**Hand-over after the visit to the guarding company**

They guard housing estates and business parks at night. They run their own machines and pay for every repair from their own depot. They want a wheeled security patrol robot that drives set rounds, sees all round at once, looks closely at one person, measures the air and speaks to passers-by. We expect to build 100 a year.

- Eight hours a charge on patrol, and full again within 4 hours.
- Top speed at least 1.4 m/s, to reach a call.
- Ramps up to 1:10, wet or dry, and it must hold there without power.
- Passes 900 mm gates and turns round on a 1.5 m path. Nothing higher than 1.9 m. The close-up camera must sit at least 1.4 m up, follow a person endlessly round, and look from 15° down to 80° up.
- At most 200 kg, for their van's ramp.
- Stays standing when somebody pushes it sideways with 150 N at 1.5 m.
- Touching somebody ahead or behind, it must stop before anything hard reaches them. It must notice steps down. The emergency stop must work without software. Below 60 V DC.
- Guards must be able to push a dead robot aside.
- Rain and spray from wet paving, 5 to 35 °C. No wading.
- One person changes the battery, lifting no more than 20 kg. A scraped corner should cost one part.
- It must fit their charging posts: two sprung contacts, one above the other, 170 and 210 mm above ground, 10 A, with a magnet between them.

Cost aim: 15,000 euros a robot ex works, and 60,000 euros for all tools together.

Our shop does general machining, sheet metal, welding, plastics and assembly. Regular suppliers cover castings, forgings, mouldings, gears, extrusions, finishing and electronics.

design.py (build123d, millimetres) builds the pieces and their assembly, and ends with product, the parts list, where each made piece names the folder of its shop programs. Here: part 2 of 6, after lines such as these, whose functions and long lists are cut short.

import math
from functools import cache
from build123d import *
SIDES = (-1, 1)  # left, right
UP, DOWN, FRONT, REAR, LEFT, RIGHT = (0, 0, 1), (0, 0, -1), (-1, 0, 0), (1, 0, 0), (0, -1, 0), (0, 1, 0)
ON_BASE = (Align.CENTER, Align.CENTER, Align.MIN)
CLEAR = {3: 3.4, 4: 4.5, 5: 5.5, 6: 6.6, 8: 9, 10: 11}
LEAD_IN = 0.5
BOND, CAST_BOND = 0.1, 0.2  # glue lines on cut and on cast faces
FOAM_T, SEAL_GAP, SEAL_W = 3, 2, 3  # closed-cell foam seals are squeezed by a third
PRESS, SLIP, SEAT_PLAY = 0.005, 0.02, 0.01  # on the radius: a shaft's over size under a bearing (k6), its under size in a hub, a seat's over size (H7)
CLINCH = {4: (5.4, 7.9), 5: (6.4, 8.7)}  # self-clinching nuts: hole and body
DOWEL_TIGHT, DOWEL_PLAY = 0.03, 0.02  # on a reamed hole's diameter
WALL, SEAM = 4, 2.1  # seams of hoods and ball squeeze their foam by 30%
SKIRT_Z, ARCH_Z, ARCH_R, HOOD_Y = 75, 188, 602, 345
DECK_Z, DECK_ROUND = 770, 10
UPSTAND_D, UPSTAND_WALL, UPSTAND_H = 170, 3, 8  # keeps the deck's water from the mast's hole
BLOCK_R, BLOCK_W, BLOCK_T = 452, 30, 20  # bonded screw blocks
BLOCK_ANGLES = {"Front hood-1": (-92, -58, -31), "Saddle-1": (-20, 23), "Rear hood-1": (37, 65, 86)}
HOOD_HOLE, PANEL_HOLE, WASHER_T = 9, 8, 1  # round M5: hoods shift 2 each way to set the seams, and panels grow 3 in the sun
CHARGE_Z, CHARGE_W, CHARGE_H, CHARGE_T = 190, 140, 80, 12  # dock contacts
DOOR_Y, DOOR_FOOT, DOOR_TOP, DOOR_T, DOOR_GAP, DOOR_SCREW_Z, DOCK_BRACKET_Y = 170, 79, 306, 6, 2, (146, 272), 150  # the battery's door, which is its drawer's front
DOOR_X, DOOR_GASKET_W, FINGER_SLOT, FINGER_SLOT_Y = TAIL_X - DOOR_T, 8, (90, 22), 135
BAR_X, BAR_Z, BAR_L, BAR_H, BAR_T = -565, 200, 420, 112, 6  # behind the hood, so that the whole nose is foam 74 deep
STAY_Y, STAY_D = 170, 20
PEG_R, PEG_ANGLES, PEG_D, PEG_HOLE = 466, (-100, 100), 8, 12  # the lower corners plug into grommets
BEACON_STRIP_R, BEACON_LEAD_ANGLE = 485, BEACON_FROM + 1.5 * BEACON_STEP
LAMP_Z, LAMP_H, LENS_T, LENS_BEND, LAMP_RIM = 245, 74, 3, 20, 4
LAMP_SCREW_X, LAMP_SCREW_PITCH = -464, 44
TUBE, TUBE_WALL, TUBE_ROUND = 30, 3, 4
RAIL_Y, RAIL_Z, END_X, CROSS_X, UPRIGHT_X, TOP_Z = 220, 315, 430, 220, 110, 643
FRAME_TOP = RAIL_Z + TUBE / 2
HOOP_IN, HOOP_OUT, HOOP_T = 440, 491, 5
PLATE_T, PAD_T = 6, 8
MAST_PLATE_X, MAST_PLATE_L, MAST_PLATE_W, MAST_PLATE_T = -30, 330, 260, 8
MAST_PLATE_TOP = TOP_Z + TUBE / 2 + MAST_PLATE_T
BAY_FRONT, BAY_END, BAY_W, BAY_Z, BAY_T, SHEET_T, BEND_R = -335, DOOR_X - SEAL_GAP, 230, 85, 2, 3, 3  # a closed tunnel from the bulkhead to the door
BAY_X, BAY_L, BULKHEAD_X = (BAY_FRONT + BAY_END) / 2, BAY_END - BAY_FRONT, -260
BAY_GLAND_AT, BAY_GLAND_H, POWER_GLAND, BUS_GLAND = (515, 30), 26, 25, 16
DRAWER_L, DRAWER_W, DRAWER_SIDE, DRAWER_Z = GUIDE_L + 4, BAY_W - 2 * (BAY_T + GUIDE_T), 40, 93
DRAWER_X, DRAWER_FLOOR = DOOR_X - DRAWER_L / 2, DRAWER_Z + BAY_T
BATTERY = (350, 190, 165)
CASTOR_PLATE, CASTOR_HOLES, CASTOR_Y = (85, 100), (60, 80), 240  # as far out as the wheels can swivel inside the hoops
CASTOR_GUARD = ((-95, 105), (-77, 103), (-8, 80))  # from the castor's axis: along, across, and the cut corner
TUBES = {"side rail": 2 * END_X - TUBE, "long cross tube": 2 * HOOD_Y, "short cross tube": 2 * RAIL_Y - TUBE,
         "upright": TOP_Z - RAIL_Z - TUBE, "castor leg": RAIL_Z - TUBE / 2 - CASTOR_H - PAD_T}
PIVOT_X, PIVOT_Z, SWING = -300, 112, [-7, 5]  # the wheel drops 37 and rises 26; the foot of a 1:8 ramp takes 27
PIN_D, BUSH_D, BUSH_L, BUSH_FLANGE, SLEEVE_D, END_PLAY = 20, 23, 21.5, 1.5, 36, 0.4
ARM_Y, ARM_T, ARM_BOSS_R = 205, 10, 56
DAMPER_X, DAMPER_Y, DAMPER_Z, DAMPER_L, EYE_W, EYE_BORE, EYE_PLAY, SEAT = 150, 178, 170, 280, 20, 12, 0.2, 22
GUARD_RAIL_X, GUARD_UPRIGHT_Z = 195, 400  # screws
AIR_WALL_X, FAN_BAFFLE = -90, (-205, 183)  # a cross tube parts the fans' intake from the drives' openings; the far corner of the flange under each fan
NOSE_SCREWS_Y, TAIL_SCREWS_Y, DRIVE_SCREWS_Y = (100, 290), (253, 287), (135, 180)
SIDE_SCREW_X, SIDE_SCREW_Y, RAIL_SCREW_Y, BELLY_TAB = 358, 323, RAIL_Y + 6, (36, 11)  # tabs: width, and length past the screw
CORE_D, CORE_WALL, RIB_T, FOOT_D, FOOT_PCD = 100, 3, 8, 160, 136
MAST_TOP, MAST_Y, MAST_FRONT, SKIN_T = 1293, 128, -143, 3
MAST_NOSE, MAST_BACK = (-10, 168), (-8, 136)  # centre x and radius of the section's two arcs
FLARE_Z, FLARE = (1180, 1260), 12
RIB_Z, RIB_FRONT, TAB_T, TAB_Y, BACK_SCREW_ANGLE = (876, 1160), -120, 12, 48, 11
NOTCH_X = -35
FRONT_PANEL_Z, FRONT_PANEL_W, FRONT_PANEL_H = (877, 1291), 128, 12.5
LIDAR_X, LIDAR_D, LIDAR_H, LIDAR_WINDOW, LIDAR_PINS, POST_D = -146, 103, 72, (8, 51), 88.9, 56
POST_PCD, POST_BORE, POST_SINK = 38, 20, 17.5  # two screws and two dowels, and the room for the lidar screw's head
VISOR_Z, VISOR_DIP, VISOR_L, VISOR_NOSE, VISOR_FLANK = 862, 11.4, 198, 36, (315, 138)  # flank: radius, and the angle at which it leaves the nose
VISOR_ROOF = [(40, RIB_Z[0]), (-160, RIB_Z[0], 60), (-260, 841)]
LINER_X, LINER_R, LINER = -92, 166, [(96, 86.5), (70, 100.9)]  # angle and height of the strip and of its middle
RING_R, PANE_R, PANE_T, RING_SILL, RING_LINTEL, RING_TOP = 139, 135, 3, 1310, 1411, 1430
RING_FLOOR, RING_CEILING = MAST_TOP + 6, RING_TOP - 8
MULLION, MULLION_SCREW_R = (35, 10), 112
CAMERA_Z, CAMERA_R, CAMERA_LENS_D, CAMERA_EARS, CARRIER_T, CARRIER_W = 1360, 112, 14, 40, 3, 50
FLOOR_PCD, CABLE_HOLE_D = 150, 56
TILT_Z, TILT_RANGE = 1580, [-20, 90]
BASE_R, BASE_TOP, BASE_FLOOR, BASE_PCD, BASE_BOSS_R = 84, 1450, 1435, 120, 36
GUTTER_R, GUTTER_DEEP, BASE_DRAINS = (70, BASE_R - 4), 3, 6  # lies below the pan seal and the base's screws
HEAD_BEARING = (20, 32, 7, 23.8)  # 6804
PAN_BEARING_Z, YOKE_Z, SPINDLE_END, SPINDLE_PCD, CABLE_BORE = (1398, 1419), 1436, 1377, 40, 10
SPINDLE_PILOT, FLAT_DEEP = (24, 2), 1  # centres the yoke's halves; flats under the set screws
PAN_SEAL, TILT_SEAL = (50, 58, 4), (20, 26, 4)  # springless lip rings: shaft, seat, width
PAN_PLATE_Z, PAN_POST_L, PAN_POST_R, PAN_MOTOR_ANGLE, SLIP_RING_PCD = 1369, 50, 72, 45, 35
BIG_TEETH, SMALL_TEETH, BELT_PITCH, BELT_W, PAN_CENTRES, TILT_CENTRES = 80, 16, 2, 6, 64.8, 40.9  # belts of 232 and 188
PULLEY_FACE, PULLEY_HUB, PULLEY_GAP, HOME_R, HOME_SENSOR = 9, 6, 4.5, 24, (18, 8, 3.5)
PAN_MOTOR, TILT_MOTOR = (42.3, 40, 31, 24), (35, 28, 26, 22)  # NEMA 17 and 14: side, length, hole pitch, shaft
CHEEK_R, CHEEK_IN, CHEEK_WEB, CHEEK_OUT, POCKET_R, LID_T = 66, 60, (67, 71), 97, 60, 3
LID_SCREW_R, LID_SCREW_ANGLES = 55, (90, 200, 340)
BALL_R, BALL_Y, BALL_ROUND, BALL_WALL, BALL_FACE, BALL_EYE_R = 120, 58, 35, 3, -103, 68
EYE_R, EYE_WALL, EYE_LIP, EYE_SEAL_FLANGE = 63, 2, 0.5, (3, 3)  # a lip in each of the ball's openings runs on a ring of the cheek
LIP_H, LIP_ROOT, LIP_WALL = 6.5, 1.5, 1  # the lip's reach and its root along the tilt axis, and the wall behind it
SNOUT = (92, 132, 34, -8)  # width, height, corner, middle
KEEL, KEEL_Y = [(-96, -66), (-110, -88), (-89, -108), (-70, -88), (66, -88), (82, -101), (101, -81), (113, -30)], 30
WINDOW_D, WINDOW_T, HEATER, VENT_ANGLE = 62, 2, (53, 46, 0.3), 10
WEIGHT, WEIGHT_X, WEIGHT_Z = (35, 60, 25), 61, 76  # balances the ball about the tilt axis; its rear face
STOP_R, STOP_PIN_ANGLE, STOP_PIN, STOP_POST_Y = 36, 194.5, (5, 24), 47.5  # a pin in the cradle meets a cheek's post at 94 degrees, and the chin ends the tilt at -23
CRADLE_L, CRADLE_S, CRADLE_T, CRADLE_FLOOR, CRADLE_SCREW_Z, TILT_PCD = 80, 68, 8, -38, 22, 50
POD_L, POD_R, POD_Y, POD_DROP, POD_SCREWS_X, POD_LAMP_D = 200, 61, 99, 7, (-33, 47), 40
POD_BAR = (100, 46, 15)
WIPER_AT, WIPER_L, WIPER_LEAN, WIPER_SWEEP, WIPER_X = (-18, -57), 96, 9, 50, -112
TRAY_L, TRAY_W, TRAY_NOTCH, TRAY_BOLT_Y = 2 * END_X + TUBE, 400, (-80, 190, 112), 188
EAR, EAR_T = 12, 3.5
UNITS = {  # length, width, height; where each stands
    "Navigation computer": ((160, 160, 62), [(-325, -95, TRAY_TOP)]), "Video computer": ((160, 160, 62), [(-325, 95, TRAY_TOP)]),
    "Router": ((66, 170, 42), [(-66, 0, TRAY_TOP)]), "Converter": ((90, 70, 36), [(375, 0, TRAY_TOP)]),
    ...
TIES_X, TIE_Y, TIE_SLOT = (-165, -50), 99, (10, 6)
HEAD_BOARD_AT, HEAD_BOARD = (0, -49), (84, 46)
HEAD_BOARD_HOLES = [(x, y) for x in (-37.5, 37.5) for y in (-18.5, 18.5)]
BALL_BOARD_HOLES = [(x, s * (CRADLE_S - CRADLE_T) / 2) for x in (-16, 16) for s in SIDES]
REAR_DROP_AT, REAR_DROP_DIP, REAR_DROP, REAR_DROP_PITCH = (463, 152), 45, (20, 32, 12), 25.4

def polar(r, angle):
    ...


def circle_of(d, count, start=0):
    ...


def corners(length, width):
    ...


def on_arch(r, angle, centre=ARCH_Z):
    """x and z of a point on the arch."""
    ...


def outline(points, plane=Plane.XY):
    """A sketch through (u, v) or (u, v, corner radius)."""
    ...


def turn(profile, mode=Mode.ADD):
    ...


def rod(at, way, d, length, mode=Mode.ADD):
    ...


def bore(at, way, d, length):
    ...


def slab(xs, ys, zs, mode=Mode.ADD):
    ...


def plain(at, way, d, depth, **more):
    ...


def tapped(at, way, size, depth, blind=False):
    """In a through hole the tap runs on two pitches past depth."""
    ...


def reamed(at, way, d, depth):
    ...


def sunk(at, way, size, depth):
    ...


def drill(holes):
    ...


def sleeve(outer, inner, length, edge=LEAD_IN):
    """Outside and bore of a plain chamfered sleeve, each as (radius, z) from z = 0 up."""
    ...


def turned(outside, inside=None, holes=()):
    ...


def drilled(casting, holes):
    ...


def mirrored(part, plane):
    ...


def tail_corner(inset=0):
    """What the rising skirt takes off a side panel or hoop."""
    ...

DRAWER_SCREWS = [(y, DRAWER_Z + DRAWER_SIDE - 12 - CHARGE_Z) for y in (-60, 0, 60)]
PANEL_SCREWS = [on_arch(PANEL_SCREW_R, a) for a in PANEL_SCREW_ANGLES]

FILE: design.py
# ---- Mast skin

def mast_section(inset, flare=0, z=0, below=0):
    """The right half of the mast's section; both arcs meet the middle plane with draft."""
    (nose_x, nose_r), (back_x, back_r) = MAST_NOSE, MAST_BACK
    nose = (nose_x - math.sqrt((nose_r - inset) ** 2 - (nose_r - MAST_Y - below) ** 2), -below)
    back = (back_x + flare + math.sqrt((back_r - inset) ** 2 - (back_r - MAST_Y - below) ** 2), -below)
    with BuildSketch(Plane.XY.offset(z), mode=Mode.PRIVATE) as section:
        with BuildLine():
            RadiusArc(nose, (nose_x, MAST_Y - inset), nose_r - inset)
            Line((nose_x, MAST_Y - inset), (back_x + flare, MAST_Y - inset))
            RadiusArc((back_x + flare, MAST_Y - inset), back, back_r - inset)
            Line(back, nose)
        make_face()
    return section.sketch


def mast_outline(inset, flare=0):
    with BuildSketch(mode=Mode.PRIVATE) as whole:
        add(mast_section(inset, flare))
        mirror(about=Plane.XZ)
    return whole.sketch


@cache
def mast_form(inset):
    low, high = FLARE_Z
    with BuildPart() as form:
        extrude(mast_section(inset, 0, low, 4.5), low - DECK_Z + 40, dir=DOWN)
        loft([mast_section(inset, FLARE * (1 - math.cos(k * math.pi / 6)) / 2, low + (high - low) * k / 6, 4.5) for k in range(7)])
        extrude(mast_section(inset, FLARE, high, 4.5), MAST_TOP - high + 40, dir=UP)
    return form.part


def back_screw(s, inset, z):
    """Where a screw beside the rear seam meets the mast's section, and the way out."""
    out = Vector(*polar(1, s * BACK_SCREW_ANGLE))
    return Vector(MAST_BACK[0], s * (MAST_Y - MAST_BACK[1]), z) + out * (MAST_BACK[1] - inset), out


def cladding_holes(s):
    return [plain(at, -out, CLEAR[4], 2 * SKIN_T) for at, out in (back_screw(s, 0, z + RIB_T / 2) for z in RIB_Z)]


CLADDING_Z = (DECK_Z + SEAL_GAP, MAST_TOP - 1)


def lidar_notch():
    return outline([(NOTCH_X, DECK_Z - 15), (NOTCH_X, RIB_Z[0], 8), (MAST_FRONT - 15, RIB_Z[0]), (MAST_FRONT - 15, DECK_Z - 15)], Plane.XZ)


@cache
def make_right_cladding():
    with BuildPart() as cladding:
        add(mast_form(0))
        add(mast_form(SKIN_T), mode=Mode.SUBTRACT)
        slab((MAST_FRONT, ARCH_R), (SEAM / 2, ARCH_R), CLADDING_Z, Mode.INTERSECT)
        extrude(lidar_notch(), 2 * MAST_Y, dir=RIGHT, mode=Mode.SUBTRACT)
        drill(cladding_holes(1))
    return cladding.part


def make_left_cladding():
    return mirrored(make_right_cladding(), Plane.XZ)


def mast_seam_tape():
    """Foam on the right half's rear edge, at its free thickness."""
    with BuildPart() as tape:
        add(mast_form(0))
        add(mast_form(SKIN_T), mode=Mode.SUBTRACT)
        slab((0, ARCH_R), (SEAM / 2 - FOAM_T, SEAM / 2), CLADDING_Z, Mode.INTERSECT)
    return tape.part


def mast_cap_tape():
    """Foam round the mast cap's edge, at its free thickness"""
    with BuildPart() as tape:
        extrude(mast_outline(CAP_GAP - FOAM_T, FLARE), RIB_T - 2)
        extrude(mast_outline(CAP_GAP, FLARE), RIB_T, mode=Mode.SUBTRACT)
        split(bisect_by=Plane.YZ.offset(MAST_FRONT))
    return tape.part


TAB_H = 44
FRONT_PANEL_SCREWS = [(s * TAB_Y, z + RIB_T / 2 + 26) for s in SIDES for z in RIB_Z]


def make_right_tab():
    """Bonded behind the cladding's front edge: one screw draws it to a rib, one holds the front panel."""
    face = MAST_FRONT - SEAL_GAP - FRONT_PANEL_H + SKIN_T
    with BuildPart() as tab:
        slab((RIB_FRONT - TAB_T, RIB_FRONT), (TAB_Y - 7, TAB_Y + 32), (-3.5, TAB_H - 3.5))
        extrude(mast_section(SKIN_T + BOND), TAB_H, both=True, mode=Mode.INTERSECT)
        rod((RIB_FRONT, TAB_Y, 26), FRONT, 12, RIB_FRONT - face)
        bore((RIB_FRONT, TAB_Y, 0), FRONT, CLEAR[4], TAB_T)
        bore((face, TAB_Y, 26), REAR, 5, 12)  # M4 heat-set insert
    return tab.part


def make_left_tab():
    return mirrored(make_right_tab(), Plane.XZ)


def front_panel_form(inset):
    """x across, y up from the ground, z forward from the rim."""
    low, high = FRONT_PANEL_Z
    with BuildPart() as form:
        for z in (-6, FRONT_PANEL_H - inset):
            less = inset + z / 4
            with BuildSketch(Plane.XY.offset(z)):
                with Locations((0, (low + high) / 2)):
                    RectangleRounded(FRONT_PANEL_W - 2 * less, high - low - 2 * less, 14 - less)
        loft(ruled=True)
        fillet(form.edges().group_by(Axis.Z)[-1], 8 - inset)
    return form.part


MICROPHONE_Z = 1110
FRONT_PANEL_HOLES = [plain((x, z, FRONT_PANEL_H), DOWN, CLEAR[4], SKIN_T) for x, z in FRONT_PANEL_SCREWS + [(0, MICROPHONE_Z)]]


def make_front_panel():
    with BuildPart() as panel:
        add(front_panel_form(0))
        add(front_panel_form(SKIN_T), mode=Mode.SUBTRACT)
        split(bisect_by=Plane.XY)
        drill(FRONT_PANEL_HOLES)
    return panel.part


def make_front_gasket():
    """Over the top and down both sides; the panel's foot is left open, and drains onto the visor."""
    low, high = FRONT_PANEL_Z
    with BuildPart() as gasket:
        with BuildSketch():
            with Locations((0, (low + high) / 2)):
                for less, mode in ((0, Mode.ADD), (2 * SEAL_W, Mode.SUBTRACT)):
                    RectangleRounded(FRONT_PANEL_W - 2 * less, high - low - 2 * less, 14 - less, mode=mode)
            with Locations((0, low)):
                Rectangle(FRONT_PANEL_W, 16, mode=Mode.SUBTRACT)
        extrude(amount=FOAM_T)
    return gasket.part


VISOR_SCREWS, VISOR_GAP_X, VISOR_GAP_D = [(-95, s * 65) for s in SIDES], 37, UPSTAND_D + 4
VISOR_PLACE = Pos(NOTCH_X - 0.5, 0, VISOR_Z) * Rot(0, -VISOR_DIP, 0)
VISOR_HOLES = [plain((VISOR_PLACE.inverse() * Pos(x, y, RIB_Z[0] + 1)).position, Vector(DOWN).rotate(Axis.Y, VISOR_DIP), CLEAR[4], 2 * SKIN_T) for x, y in VISOR_SCREWS]
LINER_HOLE_D, LINER_HOLE_Z = 19, 11  # the lidar's cable
LINER_HOLES = [plain((*polar(LINER_R, LINER[0][0] / 2), LINER_HOLE_Z), (*polar(-1, LINER[0][0] / 2), 0), LINER_HOLE_D, 2 * SKIN_T)]


def visor_form(inset):
    """z stands on the rim's plane, which dips toward the front; x = 0 is the open back."""
    flank_r, leave = VISOR_FLANK
    with BuildPart() as form:
        for z in (-8, 50):
            less = inset + z / 19
            tip = Vector(VISOR_NOSE - VISOR_L, 0) + polar(VISOR_NOSE - less, leave)
            back = tip - polar(flank_r - less, leave) + polar(flank_r - less, 90)
            with BuildSketch(Plane.XY.offset(z)):
                with BuildLine():
                    ThreePointArc(tip, (less - VISOR_L, 0), (tip.X, -tip.Y))
                    for s in SIDES:
                        RadiusArc((tip.X, s * tip.Y), (back.X, s * back.Y), s * (flank_r - less))
                    Line(back, (back.X, -back.Y))
                make_face()
        loft(ruled=True)
        (x0, z0), (x1, z1, bend), (x2, z2) = VISOR_ROOF
        roof = outline([(x0, z0 - inset), (x1, z1 - inset, bend - inset), (x2, z2 - inset), (x2, DECK_Z), (x0, DECK_Z)], Plane.XZ)
        extrude(VISOR_PLACE.inverse() * roof, ARCH_R, both=True, mode=Mode.INTERSECT)
        fillet([edge for edge in form.edges() if edge.geom_type != GeomType.LINE and edge.center().Z > 0 and edge.center().X < 0], 6 - inset)
    return form.part


def make_visor():
    with BuildPart() as visor:
        add(visor_form(0))
        add(visor_form(SKIN_T), mode=Mode.SUBTRACT)
        slab((-ARCH_R, 0), (-ARCH_R, ARCH_R), (0, ARCH_R), Mode.INTERSECT)
        bore((VISOR_GAP_X, 0, 0), UP, VISOR_GAP_D, 50)  # a long driver reaches the foot's screws, and drips fall outside the upstand
        drill(VISOR_HOLES)
    return visor.part


def make_mast_gasket():
    """Under cladding and liner; what water gets behind it leaves by a gap at the rear."""
    with BuildPart() as gasket:
        with BuildSketch():
            for inset, mode in ((0, Mode.ADD), (SKIN_T + 1, Mode.SUBTRACT)):
                with BuildSketch(mode=mode):
                    add(mast_outline(inset))
                    with Locations((LINER_X + LINER_R, 0)):
                        Circle(LINER_R - inset, mode=Mode.INTERSECT)
            Rectangle(2 * MAST_Y, 10, align=(Align.MIN, Align.CENTER), mode=Mode.SUBTRACT)
        extrude(amount=FOAM_T)
    return gasket.part


def make_notch_liner():
    """A curved strip, with a raised middle that is bonded under the visor."""
    with BuildPart() as liner:
        for angle, height in LINER:
            with BuildSketch(Plane.XZ.rotated((0, 0, (LINER[0][0] - angle) / 2))):
                with Locations((LINER_R - SKIN_T, 0)):
                    Rectangle(SKIN_T, height, align=Align.MIN)
            revolve(axis=Axis.Z, revolution_arc=angle)
        drill(LINER_HOLES)
    return liner.part


# ---- Camera ring

MULLIONS = circle_of(2 * MULLION_SCREW_R, 4, 45)
PAN_POSTS = [polar(PAN_POST_R, PAN_MOTOR_ANGLE + a) for a in (60, 180, 300)]
PANE_SEAT = PANE_R + BOND
FLOOR_H, FLOOR_T = RING_SILL - MAST_TOP, RING_FLOOR - MAST_TOP
RING_FLOOR_SHAPE = ([(RING_R - 2, 0), (RING_R, 2), (RING_R, FLOOR_H - 1), (RING_R - 1, FLOOR_H)],
                    [(CABLE_HOLE_D / 2, 0), (CABLE_HOLE_D / 2, FLOOR_T - 1), (CABLE_HOLE_D / 2 + 1, FLOOR_T), (PANE_SEAT, FLOOR_T), (PANE_SEAT, FLOOR_H)])
RING_FLOOR_HOLES = [sunk((x, y, 0), UP, 5, FLOOR_T) for x, y in MULLIONS] + [plain((x, y, 0), UP, CLEAR[6], FLOOR_T) for x, y in circle_of(FLOOR_PCD, 4)]
CAP_H, CAP_T = RING_TOP - RING_LINTEL, RING_TOP - RING_CEILING
RING_CAP_SHAPE = ([(RING_R - LEAD_IN, 0), (RING_R, LEAD_IN), (RING_R, CAP_H, 12), (RING_R - 16, CAP_H)],
                  [(PANE_SEAT + 1.4, 0), (PANE_SEAT + 0.4, 1), (PANE_SEAT + 0.4, CAP_H - CAP_T), (BASE_BOSS_R + 0.1, CAP_H - CAP_T), (BASE_BOSS_R + 0.1, CAP_H)])
RING_CAP_HOLES = ([sunk((x, y, CAP_H), DOWN, 5, CAP_T) for x, y in MULLIONS] + [tapped((x, y, CAP_H), DOWN, 5, CAP_T) for x, y in circle_of(BASE_PCD, 4)]
                  + [tapped((x, y, CAP_H), DOWN, 4, CAP_T) for x, y in PAN_POSTS])
MULLION_L = RING_CEILING - RING_FLOOR
MULLION_R = PANE_R - MULLION[0] / 2 - 0.5
MULLION_HOLES = [tapped((MULLION_SCREW_R - MULLION_R, 0, z), way, 5, 12, blind=True) for z, way in ((0, UP), (MULLION_L, DOWN))]
PANE_ANGLE, PANE_H = 85, MULLION_L - 1


def make_ring_floor():
    return turned(*RING_FLOOR_SHAPE, RING_FLOOR_HOLES)


def make_ring_cap():
    return turned(*RING_CAP_SHAPE, RING_CAP_HOLES)


def make_mullion():
    with BuildPart() as mullion:
        Box(*MULLION, MULLION_L, align=ON_BASE)
        drill(MULLION_HOLES)
    return mullion.part


PANE_HOLES = [plain((*polar(PANE_R, PANE_ANGLE / 2), CAMERA_Z - RING_FLOOR - 0.5), (*polar(-1, PANE_ANGLE / 2), 0), CAMERA_LENS_D + 1, 2 * PANE_T)]


def make_ring_pane():
    with BuildPart() as pane:
        with BuildSketch(Plane.XZ):
            with Locations((PANE_R - PANE_T, 0)):
                Rectangle(PANE_T, PANE_H, align=Align.MIN)
        revolve(axis=Axis.Z, revolution_arc=PANE_ANGLE)
        drill(PANE_HOLES)
    return pane.part


CARRIER_LENS_Z = CAMERA_Z - RING_FLOOR
CARRIER_H = CARRIER_LENS_Z + 18
CARRIER_HOLES = [tapped(Vector(CAMERA_R + CARRIER_T, s * CAMERA_EARS / 2, CARRIER_LENS_Z).rotate(Axis.Z, a), (*polar(-1, a), 0), 3, CARRIER_T)
                 for a in range(0, 360, 90) for s in SIDES]


def carrier_base():
    with BuildSketch(mode=Mode.PRIVATE) as base:
        Circle(92)
        Rectangle(2 * (CAMERA_R - BEND_R), CARRIER_W)
        Rectangle(CARRIER_W, 2 * (CAMERA_R - BEND_R))
        Circle(CABLE_HOLE_D / 2 + 2, mode=Mode.SUBTRACT)
        with Locations(circle_of(FLOOR_PCD, 4)):
            Circle(CLEAR[6] / 2, mode=Mode.SUBTRACT)
    return base.sketch


def flange(inside, height, width, thick, angle):
    """A flange bent up from a sheet on z = 0; its inner face stands inside from the middle, toward angle."""
    start = inside - BEND_R - 1
    section = [(start, 0), (inside + thick, 0, BEND_R + thick), (inside + thick, height), (inside, height), (inside, thick, BEND_R), (start, thick)]
    extrude(Rot(0, 0, angle) * outline(section, Plane.XZ), width / 2, both=True)


def make_camera_carrier():
    with BuildPart() as carrier:
        extrude(carrier_base(), CARRIER_T)
        for a in range(0, 360, 90):
            flange(CAMERA_R, CARRIER_H, CARRIER_W, CARRIER_T, a)
            bore((0, 0, CARRIER_LENS_Z), (*polar(1, a), 0), CAMERA_LENS_D + 1, RING_R)
        drill(CARRIER_HOLES)
    return carrier.part


# ---- Pan axis

def from_cap(profile):
    return [(r, z - RING_TOP, *rest) for r, z, *rest in profile]


SEAT_R, BEARING_W = HEAD_BEARING[1] / 2 + SEAT_PLAY, HEAD_BEARING[2]
FLANGE_R, SEAL_SEAT_R, PAN_SEAL_Z = PAN_SEAL[0] / 2, PAN_SEAL[1] / 2, BASE_FLOOR - PAN_SEAL[2]
LOW_SEAT, HIGH_SEAT = PAN_BEARING_Z
HEAD_BASE_SHAPE = (
    from_cap([(BASE_BOSS_R - 1, LOW_SEAT), (BASE_BOSS_R, LOW_SEAT + 1), (BASE_BOSS_R, RING_TOP), (BASE_R, RING_TOP), (BASE_R, BASE_TOP - 1), (BASE_R - 1, BASE_TOP)]),
    from_cap([(SEAT_R + LEAD_IN, LOW_SEAT), (SEAT_R, LOW_SEAT + LEAD_IN), (SEAT_R, LOW_SEAT + BEARING_W), (SEAT_R - 2, LOW_SEAT + BEARING_W),
              (SEAT_R - 2, HIGH_SEAT), (SEAT_R, HIGH_SEAT), (SEAT_R, HIGH_SEAT + BEARING_W - LEAD_IN), (SEAT_R + LEAD_IN, HIGH_SEAT + BEARING_W),
              (SEAL_SEAT_R - 2, HIGH_SEAT + BEARING_W), (SEAL_SEAT_R - 2, PAN_SEAL_Z), (SEAL_SEAT_R, PAN_SEAL_Z), (SEAL_SEAT_R, BASE_FLOOR - LEAD_IN),
              (SEAL_SEAT_R + LEAD_IN, BASE_FLOOR), (BASE_R - 4, BASE_FLOOR), (BASE_R - 4, BASE_TOP)]))
HEAD_BASE_HOLES = ([sunk((x, y, BASE_FLOOR - RING_TOP), DOWN, 5, BASE_FLOOR - RING_TOP) for x, y in circle_of(BASE_PCD, 4)]
                   + [plain((x, y, BASE_FLOOR - RING_TOP - 1), (-x / BASE_R, -y / BASE_R, 0), 5, 6) for x, y in circle_of(2 * BASE_R, BASE_DRAINS)])  # they empty the gutter
JOURNAL_R, END_R, FLAT_R = (HEAD_BEARING[0] / 2 + more for more in (PRESS, -SLIP, -FLAT_DEEP))
SPINDLE_L, SPINDLE_NECK = YOKE_Z - SPINDLE_END, HIGH_SEAT + BEARING_W - SPINDLE_END
PILOT_R, SPINDLE_TOP = SPINDLE_PILOT[0] / 2, SPINDLE_L + SPINDLE_PILOT[1]
PAN_SPINDLE_SHAPE = ([(END_R - LEAD_IN, 0), (END_R, LEAD_IN), (END_R, LOW_SEAT - SPINDLE_END - 1), (JOURNAL_R, LOW_SEAT - SPINDLE_END), (JOURNAL_R, SPINDLE_NECK),
                      (11.8, SPINDLE_NECK), (11.8, SPINDLE_NECK + 2), (FLANGE_R - 0.6, SPINDLE_NECK + 2), (FLANGE_R, SPINDLE_NECK + 4), (FLANGE_R, SPINDLE_L),
                      (PILOT_R, SPINDLE_L), (PILOT_R, SPINDLE_TOP - LEAD_IN), (PILOT_R - LEAD_IN, SPINDLE_TOP)],
                     [(CABLE_BORE / 2, 0), (CABLE_BORE / 2, SPINDLE_TOP - 8), (CABLE_BORE / 2 + 5, SPINDLE_TOP)])
GRUB_Z = PULLEY_FACE + PULLEY_HUB / 2
PAN_FLATS = [(LOW_SEAT - PULLEY_GAP - GRUB_Z - SPINDLE_END, 5)]  # middle and width
PAN_SPINDLE_HOLES = [tapped((x, y, SPINDLE_L), DOWN, 4, SPINDLE_L - SPINDLE_NECK - 2) for x, y in circle_of(SPINDLE_PCD, 4, 45)]
PULLEY_SPACER_SHAPE = sleeve(23.6, HEAD_BEARING[0] + 0.1, PULLEY_GAP, 0.3)
PAN_MOTOR_AT = polar(PAN_CENTRES, PAN_MOTOR_ANGLE)
PAN_MOTOR_SCREWS = [tuple(Vector(PAN_CENTRES + x, y).rotate(Axis.Z, PAN_MOTOR_ANGLE))[:2] for x, y in corners(PAN_MOTOR[2], PAN_MOTOR[2])]
SLIP_RING_SCREWS = circle_of(SLIP_RING_PCD, 3, 90)
HEAD_BOARD_POSTS = [(HEAD_BOARD_AT[0] + x, HEAD_BOARD_AT[1] + y) for x, y in HEAD_BOARD_HOLES]
PAN_PLATE_HOLES = [tapped((x, y, SHEET_T), DOWN, 3, SHEET_T) for x, y in SLIP_RING_SCREWS + HEAD_BOARD_POSTS]


def make_head_base():
    with BuildPart() as base:
        add(turned(*HEAD_BASE_SHAPE, HEAD_BASE_HOLES))
        with BuildSketch(Plane.XY.offset(BASE_FLOOR - RING_TOP)):
            Circle(GUTTER_R[1])
            Circle(GUTTER_R[0], mode=Mode.SUBTRACT)
        extrude(amount=-GUTTER_DEEP, mode=Mode.SUBTRACT)
    return base.part


def with_flats(shaft, flats):
    """Milled across the side toward +y, so that a set screw holds both round and along the shaft."""
    with BuildPart() as piece:
        add(shaft)
        for z, width in flats:
            slab((-END_R, END_R), (FLAT_R, 2 * END_R), (z - width / 2, z + width / 2), Mode.SUBTRACT)
    return piece.part


def make_pan_spindle():
    return with_flats(turned(*PAN_SPINDLE_SHAPE, PAN_SPINDLE_HOLES), PAN_FLATS)


def make_pulley_spacer():
    return turned(*PULLEY_SPACER_SHAPE)


def make_pan_plate():
    with BuildPart() as plate:
        with BuildSketch():
            Circle(PAN_POST_R + 11)
            with Locations(Location((*PAN_MOTOR_AT, 0), PAN_MOTOR_ANGLE)):
                RectangleRounded(48, 48, 4)
                SlotCenterToCenter(3, 23, mode=Mode.SUBTRACT)
                with GridLocations(PAN_MOTOR[2], PAN_MOTOR[2], 2, 2):
                    SlotCenterToCenter(3, CLEAR[3], mode=Mode.SUBTRACT)  # the motor slides to tension the belt
            SlotCenterPoint(polar(PAN_POST_R, 145), (0, 0), 14, mode=Mode.SUBTRACT)  # the plate comes off sideways for a new belt
            with Locations(PAN_POSTS):
                Circle(CLEAR[4] / 2, mode=Mode.SUBTRACT)
            with Locations((-56, 0)):
                Circle(10, mode=Mode.SUBTRACT)  # the home sensor's lead
        extrude(amount=SHEET_T)
        drill(PAN_PLATE_HOLES)
    return plate.part


# ---- Yoke and tilt axis

LID_SCREWS = [polar(LID_SCREW_R, a) for a in LID_SCREW_ANGLES]
TILT_MOTOR_SCREWS = [(x, z - TILT_CENTRES) for x, z in corners(TILT_MOTOR[2], TILT_MOTOR[2])]
WEB_HOLE = (38, -30)  # where leads pass from a cheek into the ball
SLEEVE_R, YOKE_PAD, PAD_S = 19, 11.5, 40
# From the screws' pad a channel falls to front and rear, under the collar and into the base's gutter: out from the middle, and up from the foot
YOKE_DRAIN = [(PAD_S / 2, YOKE_PAD), (36, 6.5), (68, 4), (72, -1), (BASE_R + 2, -1), (BASE_R + 2, BASE_TOP + SEAL_GAP - YOKE_Z), (68, BASE_TOP + SEAL_GAP - YOKE_Z), (68, 40)]
YOKE_FOOT = YOKE_Z - TILT_Z
CABLE_WAY = plain((0, 69, YOKE_FOOT - 1), (0, *polar(1, 84)), CABLE_BORE, 88)  # up the cheek
YOKE_PLUG_T, YOKE_PLUG_IN = 1, 1.5  # a bonded disc shuts the cable way's mouth, which lies outside the pan seal
YOKE_HOLES = ([tapped((x, CHEEK_OUT - LID_T, z), LEFT, 3, 8, blind=True) for x, z in LID_SCREWS]
              + [sunk((x, y, YOKE_FOOT + YOKE_PAD), DOWN, 4, YOKE_PAD) for x, y in circle_of(SPINDLE_PCD, 4, 45)[:2]]
              + [CABLE_WAY])

def yoke_room():
    """What lies between the cheeks, up to the outer face of the web."""
    with BuildPart() as room:
        rod((0, 0, 0), RIGHT, 2 * BALL_R + 24, CHEEK_IN)
        rod((0, 0, 0), RIGHT, 2 * (EYE_R + CAST_BOND), CHEEK_WEB[0])
        with BuildSketch(Plane.XZ):  # for the ball's chin, looking down
            Circle(BALL_R + 22)
            Rectangle(76, 3 * BALL_R, mode=Mode.SUBTRACT)
        extrude(amount=-KEEL_Y - 3)
        bore((0, CHEEK_WEB[0], STOP_R), LEFT, 8, CHEEK_WEB[0] - STOP_POST_Y)  # leaves the stop post standing
        extrude(outline([(s * x, YOKE_FOOT + z) for s in SIDES for x, z in YOKE_DRAIN[::s]], Plane.XZ), PAD_S / 2, dir=RIGHT)
        slab((-6, 6), (0, 73), (YOKE_FOOT + 2, YOKE_FOOT + 8))  # cable tunnel
        slab((-6, 6), (0, 10), (YOKE_FOOT - 5, YOKE_FOOT + 8))
        rod((0, 0, YOKE_FOOT + SPINDLE_PILOT[1] + LEAD_IN), DOWN, SPINDLE_PILOT[0] + 2 * BOND, 5)
        with BuildSketch(Plane.XZ):
            Circle(SLEEVE_R + CAST_BOND)
            with Locations([(s * WEB_HOLE[0], WEB_HOLE[1]) for s in SIDES]):
                Circle(10)
            with Locations(TILT_SCREWS + TILT_DOWELS):
                Circle(3.75)  # a driver reaches the shaft's screws and dowels
            with Locations((0, -TILT_CENTRES)):
                SlotCenterToCenter(1.5, 22.6, rotation=90)  # the tilt motor slides to tension its belt
            with Locations(TILT_MOTOR_SCREWS):
                SlotCenterToCenter(1.5, CLEAR[3], rotation=90)
        extrude(amount=-CHEEK_WEB[1])
    return room.part


def yoke_casting():
    collar = BASE_TOP + SEAL_GAP - TILT_Z
    with BuildPart() as half:
        turn([(0, YOKE_FOOT), (BASE_R - 6, YOKE_FOOT), (BASE_R - 6, collar), (BASE_R, collar), (BASE_R, collar + 24, 30), (BASE_R + 34, -40, 60), (BASE_R + 34, BALL_R), (0, BALL_R)])
        with BuildSketch(Plane.XZ):
            with BuildLine():
                shoulder = polar(CHEEK_R, 16)
                Polyline(shoulder, (BASE_R + 0.5, -55), (BASE_R + 0.5, YOKE_FOOT), (-BASE_R - 0.5, YOKE_FOOT), (-BASE_R - 0.5, -55), (-shoulder[0], shoulder[1]))
                ThreePointArc(shoulder, (0, CHEEK_R), (-shoulder[0], shoulder[1]))
            make_face()
        extrude(amount=-CHEEK_OUT, mode=Mode.INTERSECT)
        add(yoke_room(), mode=Mode.SUBTRACT)
        bore((0, CHEEK_WEB[1], 0), RIGHT, 2 * POCKET_R, CHEEK_OUT)
        bore((0, CHEEK_OUT, 0), LEFT, 2 * POCKET_R + 6, LID_T + SEAL_GAP)
        with BuildSketch(Plane.XZ.offset(LID_T - CHEEK_OUT)):  # bosses for the lid's screws
            for angle in LID_SCREW_ANGLES:
                SlotCenterPoint(polar(POCKET_R, angle), polar(LID_SCREW_R, angle), 9)
            Circle(POCKET_R + 0.3, mode=Mode.INTERSECT)
        extrude(amount=CHEEK_OUT - LID_T - CHEEK_WEB[1])
    return half.part


def make_yoke_half():
    return drilled(yoke_casting(), YOKE_HOLES)


CHEEK_LID_HOLES = [sunk((x, y, LID_T), DOWN, 3, LID_T) for x, y in LID_SCREWS] + [plain((0, 0, LID_T), DOWN, TILT_SEAL[1] - 0.5, LID_T, ream=TILT_SEAL[1])]


def make_cheek_lid():
    with BuildPart() as lid:
        Cylinder(POCKET_R + 2.6, LID_T, align=ON_BASE)
        drill(CHEEK_LID_HOLES)
    return lid.part


TILT_SLEEVE_Y, TILT_BEARING_Y = CHEEK_WEB[0] - 3, CHEEK_WEB[0] - 1
TILT_SLEEVE_SHAPE = ([(SLEEVE_R + 2, 0), (SLEEVE_R + 2, 3 - CAST_BOND), (SLEEVE_R, 3 - CAST_BOND), (SLEEVE_R, 11 - LEAD_IN), (SLEEVE_R - LEAD_IN, 11)],
                     [(SEAT_R + LEAD_IN, 0), (SEAT_R, LEAD_IN), (SEAT_R, 2 + BEARING_W), (SEAT_R - 2, 2 + BEARING_W), (SEAT_R - 2, 11)])
POD_BAR_Y = POD_Y + 1
TILT_SHAFT_L, TILT_NECK = POD_BAR_Y + POD_BAR[2] - CRADLE_S / 2, TILT_BEARING_Y - CRADLE_S / 2
TILT_SHAFT_SHAPE = ([(29.5, 0), (29.5, 4), (11.8, 4), (11.8, TILT_NECK), (JOURNAL_R, TILT_NECK), (JOURNAL_R, TILT_NECK + BEARING_W),
                     (END_R, TILT_NECK + BEARING_W + 1), (END_R, TILT_SHAFT_L - LEAD_IN), (END_R - LEAD_IN, TILT_SHAFT_L)],
                    [(CABLE_BORE / 2, 0), (CABLE_BORE / 2, TILT_SHAFT_L)])
TILT_SCREWS, TILT_DOWELS = circle_of(TILT_PCD, 3, 90), circle_of(TILT_PCD, 2)
TILT_PULLEY_Y = TILT_BEARING_Y + BEARING_W + PULLEY_GAP
TILT_FLATS = [(TILT_PULLEY_Y + GRUB_Z - CRADLE_S / 2, 5), (TILT_SHAFT_L - POD_BAR[2] / 2, 6)]
LAMP_LEAD_Y = 11  # from the shaft's flange to the hole for the pod's lead
TILT_SHAFT_HOLES = ([sunk((x, y, 4), DOWN, 3, 4) for x, y in TILT_SCREWS] + [reamed((x, y, 4), DOWN, 3 + DOWEL_PLAY, 4) for x, y in TILT_DOWELS]
                    + [plain((0, 12, LAMP_LEAD_Y), LEFT, 8, 10)])
EYE_SEAL_Y = BALL_Y - BALL_WALL - EYE_SEAL_FLANGE[1]
EYE_RING_Y = EYE_SEAL_Y
EYE_RING_SHAPE = sleeve(2 * EYE_R, 2 * (EYE_R - EYE_WALL), CHEEK_WEB[0] - EYE_RING_Y, 0.7)
STOP_PIN_AT, STOP_PIN_END = polar(STOP_R, STOP_PIN_ANGLE), EYE_RING_Y - LEAD_IN


def make_eye_ring():
    return turned(*EYE_RING_SHAPE)


def eye_seal_section():
    """From the lip's tip along the underside, and back over the top."""
    (wide, thick), tip, root = EYE_SEAL_FLANGE, EYE_R - EYE_LIP, BALL_EYE_R - LIP_WALL
    top = thick + BALL_WALL
    return [(tip, LIP_H), (root, 0), (BALL_EYE_R + wide, 0), (BALL_EYE_R + wide, thick), (BALL_EYE_R, thick), (BALL_EYE_R, top), (root + 0.1, top), (root, LIP_ROOT, 0.2), (tip + 0.7, LIP_H + 0.5)]


def make_eye_seal():
    """The ball's halves close on it, in a bed of silicone. Its lip, of 60 Shore A, leans toward the weather and drags with 0.07 N m when dry."""
    with BuildPart() as lip:
        turn(eye_seal_section())
    return lip.part


def make_tilt_sleeve():
    return turned(*TILT_SLEEVE_SHAPE)


def make_tilt_shaft():
    return with_flats(turned(*TILT_SHAFT_SHAPE, TILT_SHAFT_HOLES), TILT_FLATS)


BALL_SCREWS = corners(CRADLE_S - CRADLE_T, 2 * CRADLE_SCREW_Z)
ZOOM_SCREWS = [(-28, 0), (18, 0)]
CRADLE_HOLES = ([tapped((s * CRADLE_L / 2, y, z), (-s, 0, 0), 3, 8, blind=True) for s in SIDES for y, z in BALL_SCREWS]
                + [tapped((x, s * CRADLE_S / 2, z), (0, -s, 0), 3, CRADLE_T) for s in SIDES for x, z in TILT_SCREWS]
                + [reamed((x, s * CRADLE_S / 2, z), (0, -s, 0), 3 + DOWEL_PLAY, CRADLE_T) for s in SIDES for x, z in TILT_DOWELS]
                + [reamed((STOP_PIN_AT[0], CRADLE_S / 2, STOP_PIN_AT[1]), LEFT, STOP_PIN[0] - DOWEL_TIGHT, CRADLE_T)]
                + [plain((x, y, CRADLE_FLOOR), UP, CLEAR[3], CRADLE_T) for x, y in ZOOM_SCREWS]
                + [tapped((x, y, CRADLE_FLOOR + CRADLE_S), DOWN, 3, 8, blind=True) for x, y in BALL_BOARD_HOLES])


def make_cradle():
    with BuildPart() as cradle:
        with Locations((0, 0, CRADLE_FLOOR)):
            Box(CRADLE_L, CRADLE_S, CRADLE_S, align=ON_BASE)
        with Locations((0, 0, CRADLE_FLOOR + CRADLE_T)):
            Box(CRADLE_L, CRADLE_S - 2 * CRADLE_T, CRADLE_S, align=ON_BASE, mode=Mode.SUBTRACT)
        drill(CRADLE_HOLES)
    return cradle.part


def ball_section(inset):
    """Along the tilt axis, which is x, and out from it."""
    with BuildSketch(mode=Mode.PRIVATE) as section:
        Circle(BALL_R - inset)
        Rectangle(2 * (BALL_Y - inset), BALL_R, align=(Align.CENTER, Align.MAX), mode=Mode.INTERSECT)
        fillet(section.vertices().filter_by(lambda v: v.Y < -1 and abs(v.X) > 1), BALL_ROUND - inset)
    return section.sketch


def ball_form(inset):
    width, height, corner, middle = SNOUT
    with BuildPart() as form:
        revolve((Plane.YZ * ball_section(inset)).faces(), Axis.Y)
        split(bisect_by=Plane.YZ.offset(BALL_FACE + inset))
        with BuildSketch(Plane.YZ.offset(BALL_FACE + inset)):
            with Locations((0, middle)):
                RectangleRounded(width - 2 * inset, height - 2 * inset, corner - inset)
        extrude(amount=60)
    return form.part


WEIGHT_SCREWS = [(s * WEIGHT[1] / 4, WEIGHT_Z) for s in SIDES]
VENT_OUT = Vector(DOWN).rotate(Axis.Y, -VENT_ANGLE)
BACK_HOLES = [tapped((WEIGHT_X, y, z), REAR, 5, 12, blind=True) for y, z in WEIGHT_SCREWS] + [tapped(VENT_OUT * BALL_R, -VENT_OUT, 6, BALL_WALL)]
WEIGHT_HOLES = [plain((0, y, 0), FRONT, CLEAR[5], WEIGHT[0]) for y, _ in WEIGHT_SCREWS]


def ball_room():
    with BuildPart() as room:
        add(ball_form(BALL_WALL))
        for s in SIDES:
            for y, z in BALL_SCREWS:
                bore((s * CRADLE_L / 2, y, z), (s, 0, 0), 11, BALL_R)  # leaves the screw tunnels standing
            rod((0, s * 45, 0), (0, s, 0), 2 * BALL_EYE_R, 20)
        for y, z in WEIGHT_SCREWS:
            bore((WEIGHT_X, y, z), REAR, 11, BALL_R)  # and the counterweight's bosses
    return room.part


@cache
def ball_shell():
    with BuildPart() as keel:
        extrude(outline([(*p, 7) for p in KEEL], Plane.XZ), KEEL_Y, both=True)
        fillet(keel.faces().filter_by(Axis.Y).edges(), 5)
    with BuildPart() as ball:
        add(ball_form(0))
        add(keel.part)
        add(ball_room(), mode=Mode.SUBTRACT)
        for s in SIDES:
            for y, z in BALL_SCREWS:
                bore((s * CRADLE_L / 2, y, z), (s, 0, 0), CLEAR[3], 4)
                bore((s * (CRADLE_L / 2 + 4), y, z), (s, 0, 0), 7, BALL_R)
    return ball.part


SERVO_X, SERVO_EARS = -90, (-8.5, 19.5)  # the wiper servo's flange, and its screws beside the shaft
SERVO_HOLES = [plain((SERVO_X, WIPER_AT[0] + y, WIPER_AT[1]), FRONT, 1.8, 7) for y in SERVO_EARS]


def face_casting():
    with BuildPart() as front:
        add(ball_shell())
        split(bisect_by=Plane.YZ.offset(-SEAM / 2), keep=Keep.BOTTOM)
        with BuildSketch(Plane.YZ.offset(BALL_FACE + BALL_WALL)):  # window seat
            Circle(WINDOW_D / 2 + 4)
            with Locations(BALL_SCREWS):
                Circle(4, mode=Mode.SUBTRACT)
        extrude(amount=WINDOW_T)
        with BuildSketch(Plane.YZ.offset(BALL_FACE)):
            Circle(WINDOW_D / 2 + CAST_BOND)
        extrude(amount=WINDOW_T, mode=Mode.SUBTRACT)
        bore((BALL_FACE, 0, 0), REAR, 54, 10)
        bore((BALL_FACE, *WIPER_AT), REAR, 6, 10)
        for y in SERVO_EARS:
            rod((SERVO_X, WIPER_AT[0] + y, WIPER_AT[1]), FRONT, 5, SERVO_X - BALL_FACE - 1)
    return front.part


def make_ball_front():
    return drilled(face_casting(), SERVO_HOLES)


def back_casting():
    with BuildPart() as back:
        add(ball_shell())
        split(bisect_by=Plane.YZ.offset(SEAM / 2))
    return back.part


def make_ball_back():
    return drilled(back_casting(), BACK_HOLES)


def make_counterweight():
    with BuildPart() as weight:
        Box(*WEIGHT, align=(Align.MAX, Align.CENTER, Align.CENTER))
        drill(WEIGHT_HOLES)
    return weight.part


def pod_form(inset):
    """x along the view, z outward from the pod's back."""
    with BuildPart() as form:
        rod((inset - POD_L / 2, 0, 0), REAR, 2 * (POD_R - inset), POD_L - 2 * inset)
        fillet(form.edges().filter_by(GeomType.CIRCLE), 8 - inset)
        split(bisect_by=Plane.XY)
    return form.part


POD_MIDDLE, POD_LAMP_OUT = sum(POD_SCREWS_X) / 2, 28
POD_SEAT, POD_BOSS_L, POD_BACK_T = POD_BAR_Y + POD_BAR[2] - POD_Y, 37, 2
POD_HOLES = [plain((x, 0, POD_SEAT), UP, CLEAR[4], POD_BOSS_L) for x in POD_SCREWS_X]


def pod_casting():
    with BuildPart() as pod:
        add(pod_form(0))
        with BuildPart(mode=Mode.SUBTRACT):
            add(pod_form(BALL_WALL))
            for x in POD_SCREWS_X:
                bore((x, 0, POD_SEAT), UP, 13, POD_R)  # leaves the screw bosses standing
        for x in POD_SCREWS_X:
            bore((x, 0, POD_SEAT + POD_BOSS_L), UP, 9, POD_R)
        bore((-POD_L / 2, 0, POD_LAMP_OUT), REAR, POD_LAMP_D + 2 * CAST_BOND, BALL_WALL)
    return pod.part


def make_pod():
    return drilled(pod_casting(), POD_HOLES)


def make_pod_back():
    with BuildPart() as back:
        with BuildSketch():
            RectangleRounded(POD_L - 2 * (BALL_WALL + CAST_BOND), 2 * (POD_R - BALL_WALL - CAST_BOND), 5)
            with Locations((0, BALL_WALL + 5 - POD_R)):
                Circle(2, mode=Mode.SUBTRACT)  # drain
            with Locations((POD_MIDDLE, 0)):
                RectangleRounded(POD_BAR[0] + 1, POD_BAR[1] + 1, 1, mode=Mode.SUBTRACT)
        extrude(amount=POD_BACK_T)
    return back.part


POD_BAR_HOLES = ([tapped((x, -POD_DROP, POD_BAR[2]), DOWN, 4, POD_BAR[2]) for x in POD_SCREWS_X]
                 + [tapped((0, POD_BAR[1] / 2 - POD_DROP, POD_BAR[2] / 2), LEFT, 5, 7), plain((0, 0, POD_BAR[2]), DOWN, 19.5, POD_BAR[2], ream=HEAD_BEARING[0])])


def make_pod_bar():
    with BuildPart() as bar:
        with Locations((POD_MIDDLE, -POD_DROP, 0)):
            Box(*POD_BAR, align=ON_BASE)
        drill(POD_BAR_HOLES)
    return bar.part


WIPER_T, WIPER_SHAFT, WIPER_FLAT, BLADE_L = 2, 5, 1.5, 72
BLADE_H = BALL_FACE - WIPER_X + 0.5  # the lip bends on the glass
BLADE = [(-2.5, 0), (2.5, 0), (0.4, 5), (0.4, BLADE_H), (-0.4, BLADE_H), (-0.4, 5)]
WIPER_CAP_SHAPE, CAP_SCREW_Z = [(13, 0), (11, 18, 8), (2, 18)], 5
WIPER_CAP_HOLES = [plain((0, 0, 0), UP, WIPER_SHAFT + 0.1, 10), tapped((12.6, 0, CAP_SCREW_Z), FRONT, 4, 10.7)]


def wiper_shaft_section(play=0):
    with BuildSketch(mode=Mode.PRIVATE) as section:
        Circle(WIPER_SHAFT / 2 + play)
        with Locations((WIPER_FLAT + play, 0)):
            Rectangle(WIPER_SHAFT, 2 * WIPER_SHAFT, align=(Align.MIN, Align.CENTER), mode=Mode.SUBTRACT)
    return section.sketch


def make_wiper_arm():
    with BuildPart() as arm:
        with BuildSketch():
            Circle(8)
            SlotCenterPoint((0, WIPER_L / 2 - 2), (0, WIPER_L - 4), 8)
            add(wiper_shaft_section(BOND), mode=Mode.SUBTRACT)
        extrude(amount=WIPER_T)
    return arm.part


def make_wiper_blade():
    with BuildPart() as blade:
        extrude(outline(BLADE), BLADE_L, dir=UP)
    return blade.part


def make_wiper_cap():
    return turned(WIPER_CAP_SHAPE, holes=WIPER_CAP_HOLES)


# ---- Head gaskets, at their free thickness

def make_lid_gasket():
    outer = POCKET_R + 2.8
    return ring(2 * outer, 2 * (outer - SEAL_W), FOAM_T)


def make_wiper_seal():
    return ring(11, WIPER_SHAFT, FOAM_T)


def make_ball_gasket():
    with BuildPart() as gasket:
        with BuildSketch():
            add(ball_section(0))
            add(ball_section(BALL_WALL), mode=Mode.SUBTRACT)
            Rectangle(2 * BALL_R, 2 * BALL_EYE_R, mode=Mode.SUBTRACT)
        extrude(amount=FOAM_T)
    return gasket.part


# ---- Welded frame

TUBE_HOLES = {name: [plain((0, TUBE / 2, 0), LEFT, 5, 2 * TUBE_WALL)] for name in TUBES}  # vents
TUBE_HOLES["long cross tube"] = [plain((0, e * TUBE / 2, s * TRAY_BOLT_Y), (0, -e, 0), d, 2 * TUBE_WALL)
                                 for s in SIDES for e, d in ((1, CLEAR[6]), (-1, 10.5))]  # a spacer passes the lower wall, so the bolt can't crush the tube
UPRIGHT_Z = (RAIL_Z + TOP_Z) / 2
for tube_name, stations in (("side rail", (-GUARD_RAIL_X, GUARD_RAIL_X)), ("upright", [GUARD_UPRIGHT_Z - UPRIGHT_Z])):  # the wheel guards' screws
    TUBE_HOLES[tube_name] += [tapped((TUBE / 2, 0, z), FRONT, 5, TUBE_WALL) for z in stations]
for tube_name, aside, stations in (("side rail", RAIL_SCREW_Y - RAIL_Y, (AIR_WALL_X, SIDE_SCREW_X)), ("long cross tube", 0, (*TAIL_SCREWS_Y, SIDE_SCREW_Y)),
                                   ("short cross tube", 0, DRIVE_SCREWS_Y)):  # the belly pans' screws
    TUBE_HOLES[tube_name] += [tapped((aside, -TUBE / 2, s * z), RIGHT, 5, TUBE_WALL) for s in SIDES for z in stations]
TUBE_HOLES["long cross tube"] += [tapped((-TUBE / 2, 0, s * z), REAR, 5, TUBE_WALL) for s in SIDES for z in NOSE_SCREWS_Y]


def frame_tube(name):
    with BuildPart() as tube:
        with BuildSketch():
            RectangleRounded(TUBE, TUBE, TUBE_ROUND)
            RectangleRounded(TUBE - 2 * TUBE_WALL, TUBE - 2 * TUBE_WALL, TUBE_ROUND - TUBE_WALL, mode=Mode.SUBTRACT)
        extrude(amount=TUBES[name] / 2, both=True)
        drill(TUBE_HOLES[name])
    return tube.part


def make_side_rail():
    return frame_tube("side rail")


def make_long_cross_tube():
    return frame_tube("long cross tube")


def make_short_cross_tube():
    return frame_tube("short cross tube")


def make_upright():
    return frame_tube("upright")


def make_castor_leg():
    return frame_tube("castor leg")


CASTOR_GUARD_SCREWS = [(s * CASTOR_HOLES[0] / 2, 14) for s in SIDES]
CASTOR_PAD_HOLES = [tapped((x, y, PAD_T), DOWN, size, PAD_T) for size, places in ((8, corners(*CASTOR_HOLES)), (5, CASTOR_GUARD_SCREWS)) for x, y in places]


def make_castor_pad():
    with BuildPart() as pad:
        with BuildSketch():
            RectangleRounded(CASTOR_PLATE[0] + 5, CASTOR_PLATE[1] + 10, 10)
        extrude(amount=PAD_T)
        drill(CASTOR_PAD_HOLES)
    return pad.part


def make_castor_guard():
    """Keeps the castor's spray down. x points to the robot's nearer end and y outward; it slides onto the leg, and a corner is cut for drop sensor or hood block."""
    (x0, x1), (y0, y1), (notch_x, notch_y) = CASTOR_GUARD
    with BuildPart() as guard:
        with BuildSketch():
            add(outline([(x0, y0, 10), (x1, y0, 10), (x1, notch_y - 30, 10), (x1 - 30, notch_y, 10), (notch_x, notch_y, 5), (notch_x, y1, 5), (x0, y1, 10)]))
            with Locations((TUBE / 2 + 4, RAIL_Y - CASTOR_Y)):
                RectangleRounded(x1 - x0, TUBE + 8, 5, align=(Align.MAX, Align.CENTER), mode=Mode.SUBTRACT)
            with Locations(CASTOR_GUARD_SCREWS):
                Circle(CLEAR[5] / 2, mode=Mode.SUBTRACT)
            with GridLocations(*CASTOR_HOLES, 2, 2):
                Circle(CLEAR[10] / 2, mode=Mode.SUBTRACT)
        extrude(amount=SKIN_T, dir=UP)
    return guard.part


LAMP_SCREWS = [(LAMP_SCREW_X, LAMP_Z + s * LAMP_SCREW_PITCH / 2) for s in SIDES]
BLOCK_PLACES = [(s, a) for angles in BLOCK_ANGLES.values() for s in SIDES for a in angles]
REAR_DROP_SCREWS = [(0, s * REAR_DROP_PITCH / 2) for s in SIDES]
HOOP_HOLES = ([tapped((x, z - ARCH_Z, HOOP_T), DOWN, 5, HOOP_T) for x, z in PANEL_SCREWS]
              + [plain(Vector(REAR_DROP_AT[0], REAR_DROP_AT[1] - ARCH_Z, HOOP_T) + Vector(at).rotate(Axis.Z, -REAR_DROP_DIP), DOWN, CLEAR[3], HOOP_T) for at in REAR_DROP_SCREWS])


def make_hoop():
    with BuildPart() as hoop:
        with BuildSketch():
            Circle(HOOP_OUT)
            Circle(HOOP_IN, mode=Mode.SUBTRACT)
            with Locations((0, BAY_Z - ARCH_Z)):
                Rectangle(2 * ARCH_R, 2 * ARCH_R, align=(Align.CENTER, Align.MIN), mode=Mode.INTERSECT)
            with Locations([on_arch(BLOCK_R, a, 0) for s, a in BLOCK_PLACES if s > 0]):
                Circle(HOOD_HOLE / 2, mode=Mode.SUBTRACT)
            with Locations([on_arch(PEG_R, a, 0) for a in PEG_ANGLES]):
                Circle(PEG_HOLE / 2, mode=Mode.SUBTRACT)
            with Locations([(x, z - ARCH_Z) for x, z in LAMP_SCREWS]):
                Circle(CLEAR[4] / 2, mode=Mode.SUBTRACT)
            add(Pos(0, -ARCH_Z) * tail_corner(4), mode=Mode.SUBTRACT)
            with Locations(on_arch(HOOP_OUT, BEACON_LEAD_ANGLE, 0)):
                SlotOverall(44, 20, rotation=90 - BEACON_LEAD_ANGLE, mode=Mode.SUBTRACT)  # the beacon's plug passes
        extrude(amount=HOOP_T)
        drill(HOOP_HOLES)
    return hoop.part


def ear_holes(name):
    """Narrow units have two, across the corners."""
    length, width, _ = UNITS[name][0]
    return corners(length + EAR, width - 16)[::1 if width > 60 else 3]


def unit_screws(level):
    return [(x + u, y + v) for name, (_, places) in UNITS.items() for x, y, z in places if z == level for u, v in ear_holes(name)]


FOOT_SCREWS, FOOT_DOWELS = circle_of(FOOT_PCD, 6, 15), circle_of(FOOT_PCD, 2, 45)
POST_SCREWS, POST_DOWELS = circle_of(POST_PCD, 2, 90), circle_of(POST_PCD, 2)
PLATE_DOWELS = FOOT_DOWELS + [(LIDAR_X + x, y) for x, y in POST_DOWELS]
MAST_PLATE_HOLES = ([tapped((x, y, MAST_PLATE_T), DOWN, size, MAST_PLATE_T) for size, places in ((8, FOOT_SCREWS), (4, unit_screws(MAST_PLATE_TOP))) for x, y in places]
                    + [reamed((x, y, MAST_PLATE_T), DOWN, 6 - DOWEL_TIGHT, MAST_PLATE_T) for x, y in PLATE_DOWELS])
POWER_TIES = [(80, 82), (80, 110)]  # the main switch's leads
TIE_BAR_Y, TIE_BAR_W = 15, 6


def cable_hole(r):
    """With a bar across it, to which the mast's harness is tied."""
    with BuildSketch(mode=Mode.PRIVATE) as hole:
        Circle(r)
        with Locations((0, TIE_BAR_Y)):
            Rectangle(2 * r, TIE_BAR_W, mode=Mode.SUBTRACT)
    return hole.sketch


def tie_slots(places):
    """Two slots leave a bridge for a cable tie."""
    with BuildSketch(mode=Mode.PRIVATE) as slots:
        with Locations([(x, y + 6 * s) for x, y in places for s in SIDES]):
            SlotOverall(*TIE_SLOT)
    return slots.sketch


def make_mast_plate():
    with BuildPart() as plate:
        with BuildSketch():
            with Locations((MAST_PLATE_X, 0)):
                RectangleRounded(MAST_PLATE_L, MAST_PLATE_W, 10)
            add(cable_hole(CORE_D / 2 - 10), mode=Mode.SUBTRACT)
            add(tie_slots(POWER_TIES), mode=Mode.SUBTRACT)
            with Locations((LIDAR_X, 0)):
                Circle(POST_BORE / 2, mode=Mode.SUBTRACT)
                with Locations(POST_SCREWS):
                    Circle(CLEAR[6] / 2, mode=Mode.SUBTRACT)
        extrude(amount=MAST_PLATE_T)
        drill(MAST_PLATE_HOLES)
    return plate.part


PIVOT_LUG_HOLES = [plain((0, 0, PLATE_T), DOWN, 19.5, PLATE_T, ream=PIN_D)]


def make_pivot_lug():
    top = RAIL_Z - TUBE / 2 - PIVOT_Z
    with BuildPart() as lug:
        extrude(outline([(-35, top), (-22, -24, 20), (22, -24, 20), (35, top)]), PLATE_T, dir=UP)
        drill(PIVOT_LUG_HOLES)
    return lug.part


def make_damper_lug():
    foot = UPRIGHT_X + TUBE / 2 - DAMPER_X
    with BuildPart() as lug:
        extrude(outline([(foot, -40), (15, -14, 12), (15, 14, 12), (foot, 24)]), ARM_T, dir=UP)
        Hole(CLEAR[8] / 2)
    return lug.part


STAY_L = -BAR_X - END_X - TUBE / 2
STAY_HOLES = [tapped((0, 0, STAY_L), DOWN, 8, 16, blind=True)]


def make_bumper_stay():
    with BuildPart() as stay:
        Cylinder(STAY_D / 2, STAY_L, align=ON_BASE)
        drill(STAY_HOLES)
    return stay.part


DOCK_BRACKET_HOLES = [tapped((DOOR_X, z, ARM_T / 2), FRONT, 5, 12, blind=True) for z in DOOR_SCREW_Z]


def make_dock_bracket():
    """Reaches from the rear cross tube to the battery's door, and backs the hood behind the safety edge; its window takes a tow strap."""
    back, under, low, high = END_X + TUBE / 2, FRAME_TOP - TUBE, DOOR_SCREW_Z[0] - 14, FRAME_TOP - 4
    with BuildPart() as bracket:
        with BuildSketch():
            add(outline([(back - 26, under), (back - 26, under - 14, 5), (DOOR_X - 20, low, 5), (DOOR_X, low), (DOOR_X, high, 5), (back, high), (back, under)]))
            add(outline([(back + 2, under - 16, 8), (DOOR_X - 22, low + 36, 8), (DOOR_X - 22, under - 16, 8)]), mode=Mode.SUBTRACT)
        extrude(amount=ARM_T, dir=UP)
        drill(DOCK_BRACKET_HOLES)
    return bracket.part


# ---- Battery bay and equipment plate

BAY_H = RAIL_Z - TUBE / 2 - BAY_Z
GUIDE_SCREWS = [(BAY_X + x, 0) for x in (-330, 0, 330, BAY_X - PIVOT_X)]  # the last is in the hole that takes the pivot's screw on the other side
RUNNER_SCREWS = [(DRAWER_X + x, 0) for x in (-365, 70, 365)]
BAY_WALL_HOLES = [(x - BAY_X, CLEAR[5]) for x, _ in GUIDE_SCREWS[:3]] + [(s * (PIVOT_X - BAY_X), CLEAR[8]) for s in SIDES]
BAY_GLANDS = [(s * (BAY_GLAND_AT[0] - BAY_X), BAY_GLAND_AT[1], size + 0.5) for s, size in zip(SIDES, (POWER_GLAND, BUS_GLAND))]  # each half's spare hole lies ahead of the bulkhead
BAY_DRAIN_Y, BAY_DRAIN_D = 20, 4
BATTERY_SCREWS = corners(BATTERY[0] + EAR, 120)
DRAWER_HOLES = ([plain((x - DRAWER_X, y, BAY_T), DOWN, CLINCH[size][0], BAY_T) for size, places in ((5, BATTERY_SCREWS), (4, unit_screws(DRAWER_FLOOR))) for x, y in places]
                + [plain((DRAWER_L / 2, y, CHARGE_Z + z - DRAWER_Z), FRONT, CLINCH[5][0], BAY_T) for y, z in DRAWER_SCREWS]
                + [plain((x - DRAWER_X, s * DRAWER_W / 2, PIVOT_Z - DRAWER_Z), (0, -s, 0), CLEAR[5], BAY_T) for s in SIDES for x, _ in RUNNER_SCREWS])
